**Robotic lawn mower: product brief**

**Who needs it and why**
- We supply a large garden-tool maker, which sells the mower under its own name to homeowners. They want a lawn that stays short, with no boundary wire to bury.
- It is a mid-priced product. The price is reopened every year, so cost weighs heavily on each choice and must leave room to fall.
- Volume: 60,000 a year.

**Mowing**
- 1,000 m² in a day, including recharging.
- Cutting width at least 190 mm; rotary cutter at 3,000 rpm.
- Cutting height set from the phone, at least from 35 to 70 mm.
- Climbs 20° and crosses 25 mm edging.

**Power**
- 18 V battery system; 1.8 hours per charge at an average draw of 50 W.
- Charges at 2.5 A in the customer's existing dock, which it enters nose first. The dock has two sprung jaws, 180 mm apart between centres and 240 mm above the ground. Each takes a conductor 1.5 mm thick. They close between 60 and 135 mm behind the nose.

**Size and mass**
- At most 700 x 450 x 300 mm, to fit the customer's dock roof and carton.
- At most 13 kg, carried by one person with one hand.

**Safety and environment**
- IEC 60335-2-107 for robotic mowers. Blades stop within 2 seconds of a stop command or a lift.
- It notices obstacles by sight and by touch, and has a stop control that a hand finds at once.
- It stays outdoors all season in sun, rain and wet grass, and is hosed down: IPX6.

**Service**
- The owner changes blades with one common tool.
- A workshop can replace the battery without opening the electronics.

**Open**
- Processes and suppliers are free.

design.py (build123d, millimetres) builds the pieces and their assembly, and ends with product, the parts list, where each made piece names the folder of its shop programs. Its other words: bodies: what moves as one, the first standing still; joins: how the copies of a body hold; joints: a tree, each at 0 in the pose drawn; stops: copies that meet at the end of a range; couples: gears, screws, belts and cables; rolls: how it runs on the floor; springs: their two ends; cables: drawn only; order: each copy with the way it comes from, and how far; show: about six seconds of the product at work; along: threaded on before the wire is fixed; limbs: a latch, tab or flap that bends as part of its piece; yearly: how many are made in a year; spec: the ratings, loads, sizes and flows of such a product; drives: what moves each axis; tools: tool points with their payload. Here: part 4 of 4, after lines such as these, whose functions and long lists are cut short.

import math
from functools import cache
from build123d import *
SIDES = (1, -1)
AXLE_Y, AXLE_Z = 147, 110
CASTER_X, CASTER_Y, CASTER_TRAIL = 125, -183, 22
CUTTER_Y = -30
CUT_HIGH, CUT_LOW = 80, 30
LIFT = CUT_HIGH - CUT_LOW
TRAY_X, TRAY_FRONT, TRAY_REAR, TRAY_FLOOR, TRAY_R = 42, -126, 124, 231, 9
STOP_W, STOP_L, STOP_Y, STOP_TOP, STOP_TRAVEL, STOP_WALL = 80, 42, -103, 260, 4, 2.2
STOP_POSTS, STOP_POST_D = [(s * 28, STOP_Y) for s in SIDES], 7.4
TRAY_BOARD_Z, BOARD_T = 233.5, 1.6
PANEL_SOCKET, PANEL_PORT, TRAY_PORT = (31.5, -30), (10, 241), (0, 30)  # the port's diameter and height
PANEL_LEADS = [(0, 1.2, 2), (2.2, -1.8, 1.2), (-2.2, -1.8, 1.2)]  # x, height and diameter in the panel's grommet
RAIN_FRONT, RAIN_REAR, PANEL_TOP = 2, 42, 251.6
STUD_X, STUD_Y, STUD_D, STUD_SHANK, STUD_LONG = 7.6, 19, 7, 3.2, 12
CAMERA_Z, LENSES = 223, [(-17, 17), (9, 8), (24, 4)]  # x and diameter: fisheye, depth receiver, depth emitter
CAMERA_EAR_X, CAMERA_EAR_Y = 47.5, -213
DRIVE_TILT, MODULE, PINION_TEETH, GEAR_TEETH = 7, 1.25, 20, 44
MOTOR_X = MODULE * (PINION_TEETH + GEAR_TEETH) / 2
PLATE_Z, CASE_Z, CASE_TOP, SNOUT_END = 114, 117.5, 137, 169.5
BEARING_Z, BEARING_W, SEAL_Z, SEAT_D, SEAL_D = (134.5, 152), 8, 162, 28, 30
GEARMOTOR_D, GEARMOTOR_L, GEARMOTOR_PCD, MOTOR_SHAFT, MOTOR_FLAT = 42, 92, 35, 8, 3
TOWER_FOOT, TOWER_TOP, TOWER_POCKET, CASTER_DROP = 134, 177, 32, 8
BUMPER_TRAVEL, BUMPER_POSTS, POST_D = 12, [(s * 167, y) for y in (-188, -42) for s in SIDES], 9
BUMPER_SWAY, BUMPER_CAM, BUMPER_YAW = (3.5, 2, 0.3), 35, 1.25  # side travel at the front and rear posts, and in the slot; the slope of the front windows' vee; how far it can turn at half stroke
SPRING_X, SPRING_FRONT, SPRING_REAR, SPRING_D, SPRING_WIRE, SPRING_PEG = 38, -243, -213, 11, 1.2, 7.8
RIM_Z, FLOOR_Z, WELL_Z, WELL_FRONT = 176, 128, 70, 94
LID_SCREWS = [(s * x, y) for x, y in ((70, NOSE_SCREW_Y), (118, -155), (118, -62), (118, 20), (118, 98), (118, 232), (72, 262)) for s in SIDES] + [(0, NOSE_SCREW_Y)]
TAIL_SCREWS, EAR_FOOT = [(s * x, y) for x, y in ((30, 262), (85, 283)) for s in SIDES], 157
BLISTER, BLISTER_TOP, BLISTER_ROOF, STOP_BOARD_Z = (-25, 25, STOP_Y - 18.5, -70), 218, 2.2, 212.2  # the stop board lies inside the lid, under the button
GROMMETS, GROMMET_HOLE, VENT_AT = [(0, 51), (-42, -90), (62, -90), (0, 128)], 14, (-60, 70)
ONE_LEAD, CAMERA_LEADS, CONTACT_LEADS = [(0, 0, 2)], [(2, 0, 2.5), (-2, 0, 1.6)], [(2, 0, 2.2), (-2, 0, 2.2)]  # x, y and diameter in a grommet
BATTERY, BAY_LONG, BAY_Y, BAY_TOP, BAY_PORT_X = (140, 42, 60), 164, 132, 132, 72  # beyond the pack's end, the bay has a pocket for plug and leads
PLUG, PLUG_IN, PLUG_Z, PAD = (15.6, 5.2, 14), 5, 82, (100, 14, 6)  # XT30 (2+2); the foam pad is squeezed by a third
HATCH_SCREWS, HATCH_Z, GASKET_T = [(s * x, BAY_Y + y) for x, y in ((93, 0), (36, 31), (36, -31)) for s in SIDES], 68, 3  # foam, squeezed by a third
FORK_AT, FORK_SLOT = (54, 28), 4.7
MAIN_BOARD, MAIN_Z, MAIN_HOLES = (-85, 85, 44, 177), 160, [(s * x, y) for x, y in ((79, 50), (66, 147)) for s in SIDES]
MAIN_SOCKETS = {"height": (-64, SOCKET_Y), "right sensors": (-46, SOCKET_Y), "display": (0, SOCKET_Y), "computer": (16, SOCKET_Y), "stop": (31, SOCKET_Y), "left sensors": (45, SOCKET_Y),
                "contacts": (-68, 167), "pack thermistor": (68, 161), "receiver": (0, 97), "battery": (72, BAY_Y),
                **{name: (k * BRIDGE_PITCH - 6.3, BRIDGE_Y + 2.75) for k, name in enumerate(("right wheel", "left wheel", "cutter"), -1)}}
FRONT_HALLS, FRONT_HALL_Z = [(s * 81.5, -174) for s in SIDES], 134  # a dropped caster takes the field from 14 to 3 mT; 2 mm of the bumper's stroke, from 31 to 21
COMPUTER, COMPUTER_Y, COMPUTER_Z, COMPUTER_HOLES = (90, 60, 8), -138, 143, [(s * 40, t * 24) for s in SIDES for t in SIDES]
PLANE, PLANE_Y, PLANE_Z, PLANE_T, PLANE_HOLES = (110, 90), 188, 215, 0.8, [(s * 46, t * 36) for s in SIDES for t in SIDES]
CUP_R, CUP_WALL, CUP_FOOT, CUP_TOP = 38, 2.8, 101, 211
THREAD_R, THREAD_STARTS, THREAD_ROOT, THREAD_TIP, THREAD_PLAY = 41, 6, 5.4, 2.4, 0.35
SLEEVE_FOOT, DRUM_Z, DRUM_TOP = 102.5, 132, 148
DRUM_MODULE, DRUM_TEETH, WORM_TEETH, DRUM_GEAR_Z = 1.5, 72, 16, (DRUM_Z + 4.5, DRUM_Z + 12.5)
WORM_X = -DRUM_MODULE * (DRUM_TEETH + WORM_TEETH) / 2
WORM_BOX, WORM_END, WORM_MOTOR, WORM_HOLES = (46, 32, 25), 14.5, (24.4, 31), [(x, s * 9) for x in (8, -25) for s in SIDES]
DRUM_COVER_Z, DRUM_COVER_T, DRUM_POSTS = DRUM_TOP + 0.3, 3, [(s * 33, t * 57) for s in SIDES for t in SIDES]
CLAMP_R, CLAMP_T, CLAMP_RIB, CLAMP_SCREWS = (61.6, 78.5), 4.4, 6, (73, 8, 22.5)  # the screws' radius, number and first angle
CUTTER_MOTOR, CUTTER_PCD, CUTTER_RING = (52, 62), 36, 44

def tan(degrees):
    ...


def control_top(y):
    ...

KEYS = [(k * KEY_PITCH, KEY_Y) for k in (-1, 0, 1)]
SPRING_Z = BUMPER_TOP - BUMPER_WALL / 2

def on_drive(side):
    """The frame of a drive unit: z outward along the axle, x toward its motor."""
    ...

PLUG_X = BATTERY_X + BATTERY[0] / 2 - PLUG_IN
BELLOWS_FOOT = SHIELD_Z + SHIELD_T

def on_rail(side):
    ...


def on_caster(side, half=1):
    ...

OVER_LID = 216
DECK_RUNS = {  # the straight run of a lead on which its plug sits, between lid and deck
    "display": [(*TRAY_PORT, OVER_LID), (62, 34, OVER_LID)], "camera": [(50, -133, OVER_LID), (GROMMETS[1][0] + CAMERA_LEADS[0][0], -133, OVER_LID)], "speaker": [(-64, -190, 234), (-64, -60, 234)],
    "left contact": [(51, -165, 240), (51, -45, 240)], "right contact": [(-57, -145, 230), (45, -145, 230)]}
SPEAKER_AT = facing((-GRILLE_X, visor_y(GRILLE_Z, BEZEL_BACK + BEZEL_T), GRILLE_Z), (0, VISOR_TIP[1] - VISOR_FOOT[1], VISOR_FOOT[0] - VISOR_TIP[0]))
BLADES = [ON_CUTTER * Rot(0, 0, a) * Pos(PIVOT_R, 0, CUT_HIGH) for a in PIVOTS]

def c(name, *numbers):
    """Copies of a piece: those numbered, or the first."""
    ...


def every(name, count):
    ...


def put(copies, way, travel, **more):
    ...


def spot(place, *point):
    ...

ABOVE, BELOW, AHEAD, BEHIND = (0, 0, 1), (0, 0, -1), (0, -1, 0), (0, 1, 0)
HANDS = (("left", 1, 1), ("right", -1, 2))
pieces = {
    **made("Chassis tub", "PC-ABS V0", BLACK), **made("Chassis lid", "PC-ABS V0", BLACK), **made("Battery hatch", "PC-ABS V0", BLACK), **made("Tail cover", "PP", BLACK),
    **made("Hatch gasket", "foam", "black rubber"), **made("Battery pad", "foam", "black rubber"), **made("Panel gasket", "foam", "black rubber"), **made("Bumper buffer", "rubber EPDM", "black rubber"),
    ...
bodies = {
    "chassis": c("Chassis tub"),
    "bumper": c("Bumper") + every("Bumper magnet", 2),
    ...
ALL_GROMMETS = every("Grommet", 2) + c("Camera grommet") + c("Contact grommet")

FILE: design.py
joins = [
    *([part, "Chassis lid-1", "snap"] for part in ALL_GROMMETS), ["Panel grommet-1", "Control panel-1", "snap"], ["Panel gasket-1", "Top deck-1", "glue"], ["Vent-1", "Chassis lid-1", "glue"], ["Satellite receiver-1", "Ground plane-1", "glue"],
    *([part, "Battery hatch-1", "glue"] for part in ("Hatch gasket-1", "Battery pad-1")), ["Drum pinion-1", "Height gearmotor shaft-1", "glue"],
    ["Battery plug-1", "Battery-1", "press"],  # its sprung contacts hold it, and a hand pulls it
    *([f"Blade insert-{n}", "Cutting disc-1", "press"] for n in (1, 2, 3)),  # knurled, and melted in
    *([part, "Top deck-1", "glue"] for part in ("Left side insert-1", "Right side insert-1")), *([part, "Top deck-1", "snap"] for part in ("Centre panel-1", "Badge-1")),
    ["Keypad-1", "Control panel-1", "glue"], ["Display lens-1", "Control panel-1", "glue"], ["Display-1", "Display board-1", "solder"], ["Camera window-1", "Camera bezel-1", "glue"], ["Speaker-1", "Camera bezel-1", "glue"],
]
cutter_axis = {"at": [0, CUTTER_Y, CUP_FOOT], "axis": [0, 0, 1]}
joints = [
    {"name": "cutting height", "type": "slide", "on": "chassis", "moves": "cutter carriage", **cutter_axis, "range": [-LIFT, 0]},
    {"name": "height drum", "type": "hinge", "on": "chassis", "moves": "height drum", **cutter_axis, "range": [0, 360]},
    {"name": "height pinion", "type": "hinge", "on": "chassis", "moves": "height pinion", "at": [WORM_X, CUTTER_Y, DRUM_TOP], "axis": [0, 0, 1]},
    {"name": "cutting disc", "type": "hinge", "on": "cutter carriage", "moves": "cutting disc", **cutter_axis},
    *({"name": f"blade {n}", "type": "hinge", "on": "cutting disc", "moves": f"blade {n}", "at": spot(place, 0, 0, 0.3), "axis": [0, 0, 1]} for n, place in enumerate(BLADES, 1)),
    {"name": "bumper", "type": "turn-slide", "on": "chassis", "moves": "bumper", "at": [0, BUMPER_POSTS[-1][1], SPRING_Z], "axis": [0, 1, 0], "about": [0, 0, 1],
     "range": {"slide": [0, BUMPER_TRAVEL], "turn": [-BUMPER_YAW, BUMPER_YAW]}, "after": {"bumper.slide": BUMPER_TRAVEL / 2}},
    {"name": "stop button", "type": "slide", "on": "chassis", "moves": "stop button", "at": [0, STOP_Y, TRAY_FLOOR], "axis": [0, 0, -1], "range": [0, STOP_TRAVEL]},
]
stops = [
    *({"joint": "bumper.slide", "at": at, "between": ["Bumper-1", "Front frame-1"]} for at in (0, BUMPER_TRAVEL)),
    {"joint": "height drum", "at": 0, "between": ["Height drum-1", "Motor cup-1"]},
    {"joint": "stop button", "at": 0, "between": ["Stop washer-1", "Top deck-1"]}, {"joint": "stop button", "at": STOP_TRAVEL, "between": ["Stop button-1", "Top deck-1"]},
]
couples = [
    {"follows": "cutting height", "drive": "height drum", "ratio": -LIFT / 360, "between": ["Motor cup-1", "Height drum-1"], "starts": THREAD_STARTS},
    {"follows": "height pinion", "drive": "height drum", "ratio": -DRUM_TEETH / WORM_TEETH, "between": ["Drum pinion-1", "Height drum-1"]},
]
drives = [
    {"joint": "cutting disc", "by": ["Cutter motor-1", "Cutter motor shaft-1"], "rated": 0.28, "peak": 0.5, "speed": 18000},
    {"joint": "height drum", "by": ["Height gearmotor-1", "Height gearmotor shaft-1"], "rated": 2, "peak": 4, "speed": 40},
]
springs = [
    *({"copy": f"Bumper spring-{n}", "from": ["bumper", [s * SPRING_X, SPRING_FRONT, SPRING_Z]], "to": ["chassis", [s * SPRING_X, SPRING_REAR, SPRING_Z]]} for _, s, n in HANDS),
    *({"copy": f"Stop spring-{n}", "from": ["chassis", [*at, TRAY_FLOOR]], "to": ["stop button", [*at, STOP_TOP - STOP_WALL]]} for n, at in enumerate(STOP_POSTS, 1)),
    {"copy": "Bellows-1", "from": ["chassis", [0, CUTTER_Y, FLOOR_Z]], "to": ["cutter carriage", [0, CUTTER_Y, BELLOWS_FOOT]]},  # a seal that unfolds and returns nothing: the motor raises the cutter
]
drive_groups, caster_groups, drive_steps, caster_steps, wheel_steps = [], [], [], [], []

for hand, s, n in HANDS:
    pair, four, out, inward = (2 * n - 1, 2 * n), range(4 * n - 3, 4 * n + 1), (s, 0, 0), (-s, 0, 0)
    stem, outer, inner = f"{hand.capitalize()} caster stem-1", pair[n - 1], pair[2 - n]
    bodies[f"{hand} wheel"] = [f"{name}-{n}" for name in ("Wheel driver", "Wheel hub", "Tyre", "Wheel cover", "Wheel washer", "Wheel nut", "Axle", "Wheel gear")] + c("Bearing inner ring", *pair) + c("Circlip", *pair)
    bodies[f"{hand} pinion"] = c("Drive pinion", n) + c("Wheel gearmotor shaft", n)
    bodies[f"{hand} caster"] = [stem] + c("Stem collar", n) + c("Stem pin", *pair) + c("Lift magnet", n) + c("Push-on ring", *pair)
    bodies[f"{hand} caster wheel"] = c("Caster half", *pair) + c("Caster bush", *pair)
    joins += [
        [f"Tyre-{n}", f"Wheel hub-{n}", "overmould"], [f"Wheel hub-{n}", f"Wheel driver-{n}", "overmould"], [f"Wheel cover-{n}", f"Wheel hub-{n}", "snap"], [f"Drive pinion-{n}", f"Wheel gearmotor shaft-{n}", "glue"], [f"Shaft seal-{n}", f"Gear case-{n}", "press"],
        [*c("Caster half", *pair), "weld"], [f"Lift magnet-{n}", f"Stem collar-{n}", "glue"], [f"Stop magnet-{n}", "Stop button-1", "glue"],
        [f"Bumper magnet-{n}", "Bumper-1", "press"], [f"Bumper buffer-{n}", "Front frame-1", "glue"], [f"Contact rail-{n}", "Top deck-1", "weld"],
        [f"Rain stud-{n}", "Rain panel-1", "glue"], [f"Charging contact-{n}", f"Contact rail-{n}", "press"],  # the contact's barbs hold it, more than the press
        *(join for k in pair for join in ([f"Bearing outer ring-{k}", f"Gear case-{n}", "press"], [f"Circlip-{k}", f"Axle-{n}", "snap"], [f"Stem bush-{k}", "Front frame-1", "press"],
                                          [f"Caster bush-{k}", f"Caster half-{k}", "press"], [f"Stem pin-{k}", stem, "press"], [f"Push-on ring-{k}", stem, "press"]))]  # the rings grip with sprung teeth
    joints += [
        {"name": f"{hand} wheel", "type": "hinge", "on": "chassis", "moves": f"{hand} wheel", "at": [s * BEARING_Z[1], AXLE_Y, AXLE_Z], "axis": [1, 0, 0]},
        {"name": f"{hand} pinion", "type": "hinge", "on": "chassis", "moves": f"{hand} pinion", "at": spot(on_drive(s), MOTOR_X, 0, PLATE_Z), "axis": [1, 0, 0]},
        {"name": f"{hand} caster", "type": "turn-slide", "on": "chassis", "moves": f"{hand} caster", "at": [s * CASTER_X, CASTER_Y, TOWER_FOOT], "axis": [0, 0, 1], "range": [-CASTER_DROP, 0], "lifted": True},
        {"name": f"{hand} caster wheel", "type": "hinge", "on": f"{hand} caster", "moves": f"{hand} caster wheel", "at": spot(on_caster(s), 0, 0, 0), "axis": [1, 0, 0]}]
    stops += [{"joint": f"{hand} caster.slide", "at": 0, "between": [f"Stem collar-{n}", f"Stem bush-{pair[0]}"]}, {"joint": f"{hand} caster.slide", "at": -CASTER_DROP, "between": [f"Stem pin-{pair[1]}", f"Stem washer-{n}"]}]
    couples.append({"follows": f"{hand} pinion", "drive": f"{hand} wheel", "ratio": -GEAR_TEETH / PINION_TEETH, "between": [f"Drive pinion-{n}", f"Wheel gear-{n}"]})
    drives.append({"joint": f"{hand} wheel", "by": [f"Wheel gearmotor-{n}", f"Wheel gearmotor shaft-{n}"], "rated": 4.1, "peak": 8, "speed": 260})
    drive_groups += [
        {"group": f"{hand} motor", "steps": [{"put": c("Motor plate", n)}, put(c("Wheel gearmotor", n) + c("Wheel gearmotor shaft", n), inward, 30), put(c("Gearmotor screw", *four), out, 20), put(c("Drive pinion", n), out, 20), put(c("Gear case seal", n), out, 20)]},
        {"group": f"{hand} drive", "steps": [
            {"put": c("Gear case", n)}, put(c("Bearing outer ring", pair[0]) + c("Bearing inner ring", pair[0]), inward, 30), put(c("Bearing outer ring", pair[1]) + c("Bearing inner ring", pair[1]), out, 25),
            put(c("Axle", n), inward, 80), put(c("Circlip", pair[1]), out, 40), put(c("Shaft seal", n), out, 40), put(c("Wheel gear", n), inward, 20), put(c("Circlip", pair[0]), inward, 10),
            put([f"@{hand} motor"], inward, 25), put(c("Gear case screw", *pair), out, 20), put(c("Drive O-ring", n), inward, 100)]},
        {"group": f"{hand} tyred wheel", "steps": [{"put": c("Wheel driver", n)}, put(c("Wheel hub", n), out, 50), put(c("Tyre", n), out, 50)]}]
    caster_groups += [
        {"group": f"{hand} roller", "steps": [{"put": c("Caster half", pair[0])}, put(c("Caster half", pair[1]), (-1, 0, 0), 10), put(c("Caster bush", pair[0]), (1, 0, 0), 15), put(c("Caster bush", pair[1]), (-1, 0, 0), 15)]},
        {"group": f"{hand} caster unit", "steps": [{"put": [stem]}, put(c("Stem collar", n), ABOVE, 85), put(c("Stem pin", pair[0]), AHEAD, 25), put(c("Lift magnet", n), ABOVE, 80),
                                                   put(c("Push-on ring", outer), inward, 50), put([f"@{hand} roller"], inward, 50), put(c("Push-on ring", inner), inward, 12)]}]
    caster_steps += [put([f"@{hand} caster unit"], BELOW, 100), put(c("Stem washer", n), ABOVE, 20), put(c("Stem pin", pair[1]), AHEAD, 20)]
    drive_steps += [put([f"@{hand} drive"], out, 100), put(c("Drive screw", *four), out, 25)]
    wheel_steps += [put([f"@{hand} tyred wheel"], out, 50), put(c("Wheel washer", n), out, 15), put(c("Wheel nut", n), out, 15), put(c("Wheel cover", n), out, 25)]

order = [
    *drive_groups, *caster_groups,
    {"group": "cutter unit", "steps": [{"put": c("Motor cup")}, put(c("Cutter O-ring"), ABOVE, 115), put(c("Cutter motor") + c("Cutter motor shaft"), ABOVE, 130), put(every("Cutter motor screw", 4), BELOW, 25),
                                       put(c("Hub key"), (1, 0, 0), 10), put(c("Disc hub"), BELOW, 20), put(c("Hub washer"), BELOW, 8), put(c("Hub screw"), BELOW, 15)]},
    {"group": "height drive", "steps": [{"put": c("Drum cover")}, put(c("Height gearmotor") + c("Height gearmotor shaft"), ABOVE, 40), put(every("Height motor screw", 4), BELOW, 20), put(c("Drum pinion"), BELOW, 15)]},
    {"group": "bladed disc", "steps": [{"put": c("Cutting disc")}, put(every("Blade insert", 3), BELOW, 10), put(every("Blade", 3), BELOW, 10), put(every("Blade screw", 3), BELOW, 12)]},
    {"group": "nose", "steps": [
        {"put": c("Front frame")}, put(c("Stem bush", 1, 3), BELOW, 25), put(c("Stem bush", 2, 4), ABOVE, 12), put(every("Bumper buffer", 2), ABOVE, 10), put(c("Bumper"), ABOVE, 130), put(every("Bumper magnet", 2), ABOVE, 8),
        put(every("Bumper spring", 2), ABOVE, 15), put(every("Bumper washer", 4), ABOVE, 8), put(every("Bumper screw", 4), ABOVE, 22), *caster_steps]},
    {"group": "lid", "steps": [
        {"put": c("Chassis lid")}, put(ALL_GROMMETS, ABOVE, 10), put(c("Vent"), ABOVE, 12), put(c("Ground plane"), ABOVE, 15), put(every("Ground plane screw", 4), ABOVE, 15), put(c("Satellite receiver"), ABOVE, 15),
        put(c("Stop board"), BELOW, 45), put(every("Stop board screw", 2), BELOW, 45)]},
    {"group": "camera", "steps": [
        {"put": c("Camera bezel")}, put(c("Camera window"), AHEAD, 25), put(c("Speaker"), BEHIND, 30), put(c("Camera module") + c("Camera lenses"), BEHIND, 30), put(every("Camera screw", 2), BEHIND, 15)]},
    {"group": "controls", "steps": [{"put": c("Control panel")}, put(c("Display lens"), ABOVE, 10), put(c("Keypad"), BELOW, 25), put(c("Panel grommet"), BEHIND, 10)]},
    {"group": "display unit", "steps": [{"put": c("Display board")}, put(c("Display"), ABOVE, 10)]},
    {"group": "rain sensor", "steps": [{"put": c("Rain panel")}, put(every("Rain stud", 2), ABOVE, 15)]},
    {"group": "hatch", "steps": [{"put": c("Battery hatch")}, put(c("Hatch gasket") + c("Battery pad"), ABOVE, 10)]},
    {"group": "button", "steps": [{"put": c("Stop button")}, put(every("Stop magnet", 2), BELOW, 18)]},
    *({"group": f"{hand} contact", "steps": [{"put": c("Contact rail", n)}, put(c("Charging contact", n), on_rail(s).z_axis.direction, 25)]} for hand, s, n in HANDS),
    {"group": "deck", "steps": [
        {"put": c("Top deck")}, put(c("Left side insert") + c("Right side insert"), ABOVE, 50),
        *(put([f"@{hand} contact"], on_rail(s).z_axis.direction, 25) for hand, s, n in HANDS),
        put(["@camera"], AHEAD, 60), put(every("Bezel screw", 2), BELOW, 60), put(c("Rear panel"), ABOVE, 20), put(every("Rear panel screw", 4), BELOW, 20),
        put(c("Panel gasket"), ABOVE, 25), put(["@display unit"], ABOVE, 25), put(["@controls"], ABOVE, 25), put(every("Control panel screw", 4), BELOW, 20), put(["@rain sensor"], ABOVE, 25), put(every("Rain panel screw", 2), BELOW, 15),
        put(every("Stop spring", 2), ABOVE, 25), put(["@button"], ABOVE, 35), put(every("Stop washer", 2), BELOW, 8), put(every("Stop screw", 2), BELOW, 18)]},
    {"put": c("Chassis tub")}, put(["@cutter unit"], ABOVE, 130), put(c("Height drum"), ABOVE, 85, lead=LIFT, at=[0, CUTTER_Y, DRUM_Z]), put(["@height drive"], ABOVE, 80), put(every("Drum cover screw", 4), ABOVE, 20),
    put(c("Bellows"), BELOW, 50), put(c("Bellows clamp ring"), BELOW, 45), put(every("Clamp ring screw", CLAMP_SCREWS[1]), BELOW, 20), *drive_steps, put(["@nose"], BELOW, 140), put(every("Frame screw", 6), BELOW, 25),
    put(c("Blade shield"), BELOW, 60), put(every("Shield screw", 4), BELOW, 20), put(["@bladed disc"], BELOW, 45), put(every("Disc screw", 4), BELOW, 15),
    put(c("Hall board", 1, 2), ABOVE, 50), put(every("Hall board screw", 4), ABOVE, 50), put(c("Vision computer"), ABOVE, 40), put(c("Heat sink"), ABOVE, 30), put(every("Computer screw", 4), ABOVE, 45),
    put(c("Main board"), ABOVE, 25), put(every("Main board screw", 4), ABOVE, 30),
    put(c("Main seal"), ABOVE, 45), put(["@lid"], ABOVE, 45), put(every("Lid screw", len(LID_SCREWS)), ABOVE, 45), put(c("Tail cover"), BELOW, 100), put(every("Tail screw", len(TAIL_SCREWS)), BELOW, 80), *wheel_steps,
    put(c("Shell"), ABOVE, 120), put(every("Shell screw", 6), ABOVE, 45), put(every("Deck plug", len(DECK_RUNS)), ABOVE, 20),
    put(["@deck"], ABOVE, 70), put(every("Deck screw", 3), ABOVE, 45), put(c("Centre panel"), ABOVE, 30), put(c("Badge"), ABOVE, 35),
    put(c("Battery"), BELOW, 80), {"put": c("Battery plug"), "path": [[PLUG_IN + 2, 0, 0], [0, 0, -30]]}, put(["@hatch"], BELOW, 15), put(every("Hatch screw", len(HATCH_SCREWS)), BELOW, 20),
]

# ---- Cables
def lead(d, finish, *corners, first=()):
    """A lead on the chassis that runs straight from corner to corner, and rounds each at a little over three diameters."""
    spots = [Vector(p) for p in corners]
    ways = [(b - a).normalized() for a, b in zip(spots, spots[1:])]
    through = [(spots[0], ways[0])]
    for corner, a, b in zip(spots[1:], ways, ways[1:]):
        leg = 3.2 * d * tan(a.get_angle(b) / 2)
        through += [(corner - a * leg, a), (corner + b * leg, b)]
    through.append((spots[-1], ways[-1]))
    return {"d": d, "finish": finish, "through": [*first, *(["chassis", list(p), list(way)] for p, way in through)]}


def socket(name, z, dx=0, dy=0):
    """The last two corners of a lead that comes down from z into a socket of the main board."""
    x, y = MAIN_SOCKETS[name]
    return (x + dx, y + dy, z), (x + dx, y + dy, MAIN_Z + BOARD_T)


def through_lid(grommet, hole, *levels):
    return [(GROMMETS[grommet][0] + hole[0], GROMMETS[grommet][1] + hole[1], z) for z in levels]


def to_computer(x):
    rear = COMPUTER_Y + COMPUTER[1] / 2
    return (x, rear + 11.5, 176), (x, rear + 11.5, COMPUTER_Z + 4), (x, rear, COMPUTER_Z + 4)


def to_panel_socket(side, dx=0):
    """The last two corners of a lead that runs forward into a socket of the display board."""
    return [(side * PANEL_SOCKET[0] + dx, PANEL_SOCKET[1] + dy, TRAY_RUN) for dy in (10, 2)]


def through_panel(hole, *places):
    return [(-hole[0], y, PANEL_PORT[1] + hole[1]) for y in places]


SHEATH, RED, FLOOR_RUN, PACK_RUN, UNDER_LID, TRAY_RUN = "black rubber", "red plastic", 152, 151, 197, 237.3
MOTOR_TOP, COIL_R = CUP_FOOT + 3 + CUTTER_MOTOR[1], 24
WORM_TAIL = (WORM_X, CUTTER_Y + WORM_END - WORM_BOX[0] - WORM_MOTOR[1] - 8, DRUM_COVER_Z + DRUM_COVER_T + WORM_BOX[2] / 2)
coil = [["cutter carriage", [0, CUTTER_Y + 15, MOTOR_TOP], [0, 0, 1]], ["cutter carriage", [-20, CUTTER_Y + 10, 190], [-0.6, -0.6, 0.5]],
        ["chassis", [25, CUTTER_Y - COIL_R, 215.5], [1, 0, 0]], ["chassis", [58, CUTTER_Y + 2, 205], [0, 1, -0.3]]]

# Supply rails on the main board
#   pack     18 V (21 V full), 10 A peak, to which the controller keeps the motors' sum: battery, 15 A fuse. Switched off, it feeds only leakage, under 0.1 mA
#   charge   2.5 A from the dock's contacts through a 4 A fuse, a P-channel switch, a diode and a shunt; the controller ends it by the current, and refuses it by the pack's thermistor
#   system   the pack behind the power latch, or the dock through a diode. The middle key switches it on, the controller holds it, and lets go when that key is held or the pack is low
#   motors   the pack behind a P-channel switch that is on only while both stop channels and the controller allow it
#   12 V     0.1 A from the system rail, linear: gate drivers
#   5 V      2 A from the system rail, step-down: vision computer, camera, satellite receiver, the motors' Hall sensors
#   3.3 V    0.3 A, linear: controller, tilt sensor, Hall boards, stop board, display board
# Drivers and inputs
#   wheel motors, 2 x 30 W, 4 A peak   a FAN7888 bridge each, 8-core lead (3 phases, Hall supply, 3 Hall signals); braked by shorting the windings
#   cutter motor, 90 W, 8 A peak       FAN7888 bridge, 10-core lead with its thermistor and a slack turn in the cup for the height's travel; braked likewise, and slowed from 100 C
#   height motor, 0.9 A limit          DRV8871, 6-core lead with its encoder, which is zeroed on the drum's stop; the worm holds the setting
#   bump and lift                      two boards of linear Hall sensors in the nose, 4-core leads to the controller's analogue inputs; lift trips the cutter's timer through a comparator
#   stop button                        stop board in the lid with two Hall switches, 4-core lead to the motors' switch and the controller; a broken core stops the mower
#   keys, display and rain studs       display board, 5-core lead: supply, serial link and the latch's key
#   camera and speaker                 vision computer, which has a 6-core lead for 5 V and its serial link
#   satellite receiver                 4-core serial lead
# Every lead of the lid and of the deck lies in a loop, so that either can be raised 130 mm to reach its plugs.
cables = [
    *(lead(d, finish, *((x, BAY_Y + dy, PLUG_Z) for x in (PLUG_X + PLUG[2], BAY_PORT_X + 4)), (BAY_PORT_X + 4, BAY_Y + dy, PACK_RUN), *((93, BAY_Y + 1.2 * dy, z) for z in (PACK_RUN, 184)), *end)
      for d, finish, dy, end in ((2.6, RED, -4, socket("battery", 184, dy=-2.5)), (2.6, SHEATH, 0, socket("battery", 184, dy=2.5)), (1.6, SHEATH, 4, socket("pack thermistor", 184)))),
    *(lead(5, SHEATH, *((x, y, z) for x, y, axis in [spot(on_drive(s), MOTOR_X, 0, PLATE_Z - GEARMOTOR_L + 5)] for z in (axis + GEARMOTOR_D / 2 - 2, UNDER_LID)), *socket(f"{hand} wheel", UNDER_LID)) for hand, s in (("left", 1), ("right", -1))),
    lead(5, SHEATH, (FORK_AT[0], 4, UNDER_LID), (FORK_AT[0], 100, UNDER_LID), *socket("cutter", UNDER_LID), first=coil),
    lead(3, SHEATH, WORM_TAIL, (WORM_X, -112, WORM_TAIL[2]), (-90, -112, WORM_TAIL[2]), (-90, 15, 182), *socket("height", 182)),
    *(lead(2.5, SHEATH, (x, y, FRONT_HALL_Z + BOARD_T), (x, y, FLOOR_RUN), (s * 96, -120, FLOOR_RUN), (s * 96, -5, FLOOR_RUN), (s * 88, 15, 175), *socket(f"{hand} sensors", 175)) for (hand, s, _), (x, y) in zip(HANDS, FRONT_HALLS)),
    lead(3.2, SHEATH, *to_computer(20)[::-1], (56, -72, 176), (56, 0, 179), *socket("computer", 179)),
    lead(2.5, SHEATH, (-22, CAMERA_EAR_Y + 16, CAMERA_Z), (-22, -180, CAMERA_Z), (-22, -152, OVER_LID), (50, -152, OVER_LID), *DECK_RUNS["camera"], *through_lid(1, CAMERA_LEADS[0], OVER_LID, 186),
         (-58, -160, 178), (-20, -170, 177), *to_computer(-20)),
    lead(1.6, SHEATH, spot(SPEAKER_AT, 0, 0, 4), spot(SPEAKER_AT, 0, 0, 14), *DECK_RUNS["speaker"], (-52, -60, 234), (-52, -120, 234), (-46, -120, OVER_LID), *through_lid(1, CAMERA_LEADS[1], OVER_LID, 190),
         (-68, -165, 181), (0, -178, 179), *to_computer(0)),
    lead(2.2, RED, spot(on_rail(1), 0, 0, -11), spot(on_rail(1), 0, 0, -25), *DECK_RUNS["left contact"], (66, -45, 240), (66, -125, 240), (64, -125, OVER_LID), *through_lid(2, CONTACT_LEADS[0], OVER_LID, 192),
         (92, -60, 192), (92, 209, 192), (-70, 209, 192), *socket("contacts", 192, -2)),
    lead(2.2, SHEATH, spot(on_rail(-1), 0, 0, -11), spot(on_rail(-1), 0, 0, -22), *DECK_RUNS["right contact"], (60, -125, OVER_LID), *through_lid(2, CONTACT_LEADS[1], OVER_LID, 189),
         (88, -58, 190), (88, 205, 190), (-66, 205, 190), *socket("contacts", 190, 2)),
    lead(2.5, SHEATH, *((0, STOP_Y, z) for z in (STOP_BOARD_Z, 190)), (30, -150, 183), (72, -125, 182), (76, 34, 184), *socket("stop", 184)),
    lead(2, SHEATH, *to_panel_socket(1)[::-1], (24, -8.7, 240.5), *through_panel(PANEL_LEADS[0], -8.7, TRAY_PORT[1]), *DECK_RUNS["display"], (62, 66, OVER_LID), *through_lid(0, ONE_LEAD[0], OVER_LID, 190),
         (-62, 70, 190), (-62, 104, 187), (-20, 90, 183), *socket("display", 183)),
    *(lead(1.2, RED, *((s * STUD_X, STUD_Y, z) for z in (PANEL_TOP - 0.8 - STUD_LONG, 233)), (s * 6, 12, 233.6), *through_panel(hole, 7, -7.5 - s), (s * 0.6 - 25, -7.5 - s, 238), *to_panel_socket(-1, s * 0.7))
      for s, hole in zip(SIDES, PANEL_LEADS[:0:-1])),
    lead(2, SHEATH, (0, PLANE_Y - 28, PLANE_Z + 4.5), *through_lid(3, ONE_LEAD[0], PLANE_Z + 4.5, 188), (45, 128, 188), (45, 70, 187), *socket("receiver", 186)),
]

product = {
    "name": "Robotic lawn mower",
    "yearly": 60000,
    "pieces": pieces, "bodies": bodies, "joins": joins, "joints": joints, "stops": stops, "couples": couples, "drives": drives, "springs": springs, "cables": cables, "order": order,
    "rolls": {"along": [0, -1, 0], "wheels": [*([f"{hand} wheel", f"Tyre-{n}"] for hand, s, n in HANDS), *([f"{hand} caster wheel", *c("Caster half", 2 * n - 1, 2 * n)] for hand, s, n in HANDS)]},
    "limbs": [{"name": f"key {k}", "of": "Keypad-1", "box": [[x - 7, y - 7, 239], [x + 7, y + 7, 253]], "at": [x, y + 7, control_top(y + 7) - 3], "axis": [1, 0, 0], "range": [0, 3]} for k, (x, y) in enumerate(KEYS, 1)],
    "tools": [{"on": "Cutting disc-1", "at": [0, CUTTER_Y, CUT_HIGH], "payload_kg": 0}],
    "show": [
        {"move": {"height drum": 360, "cutting disc": 720}, "seconds": 1.5},
        {"move": {"roll": 500, "cutting disc": 3600}, "seconds": 2.5, "steady": True},
        {"move": {"bumper.slide": BUMPER_TRAVEL}, "seconds": 0.3},
        {"move": {"roll": 300, "bumper.slide": 0, "cutting disc": 4680, "left caster.turn": 180, "right caster.turn": -180}, "seconds": 1.2},
        {"move": {"stop button": STOP_TRAVEL, "height drum": 0}, "seconds": 1}],
    "spec": {"size": [600, 400, 260], "grams": 11500, "volts": 18, "watts": 50, "ip": 56, "run_hours": 1.8, "use": "outdoor, wet", "rpm": 3000},
}
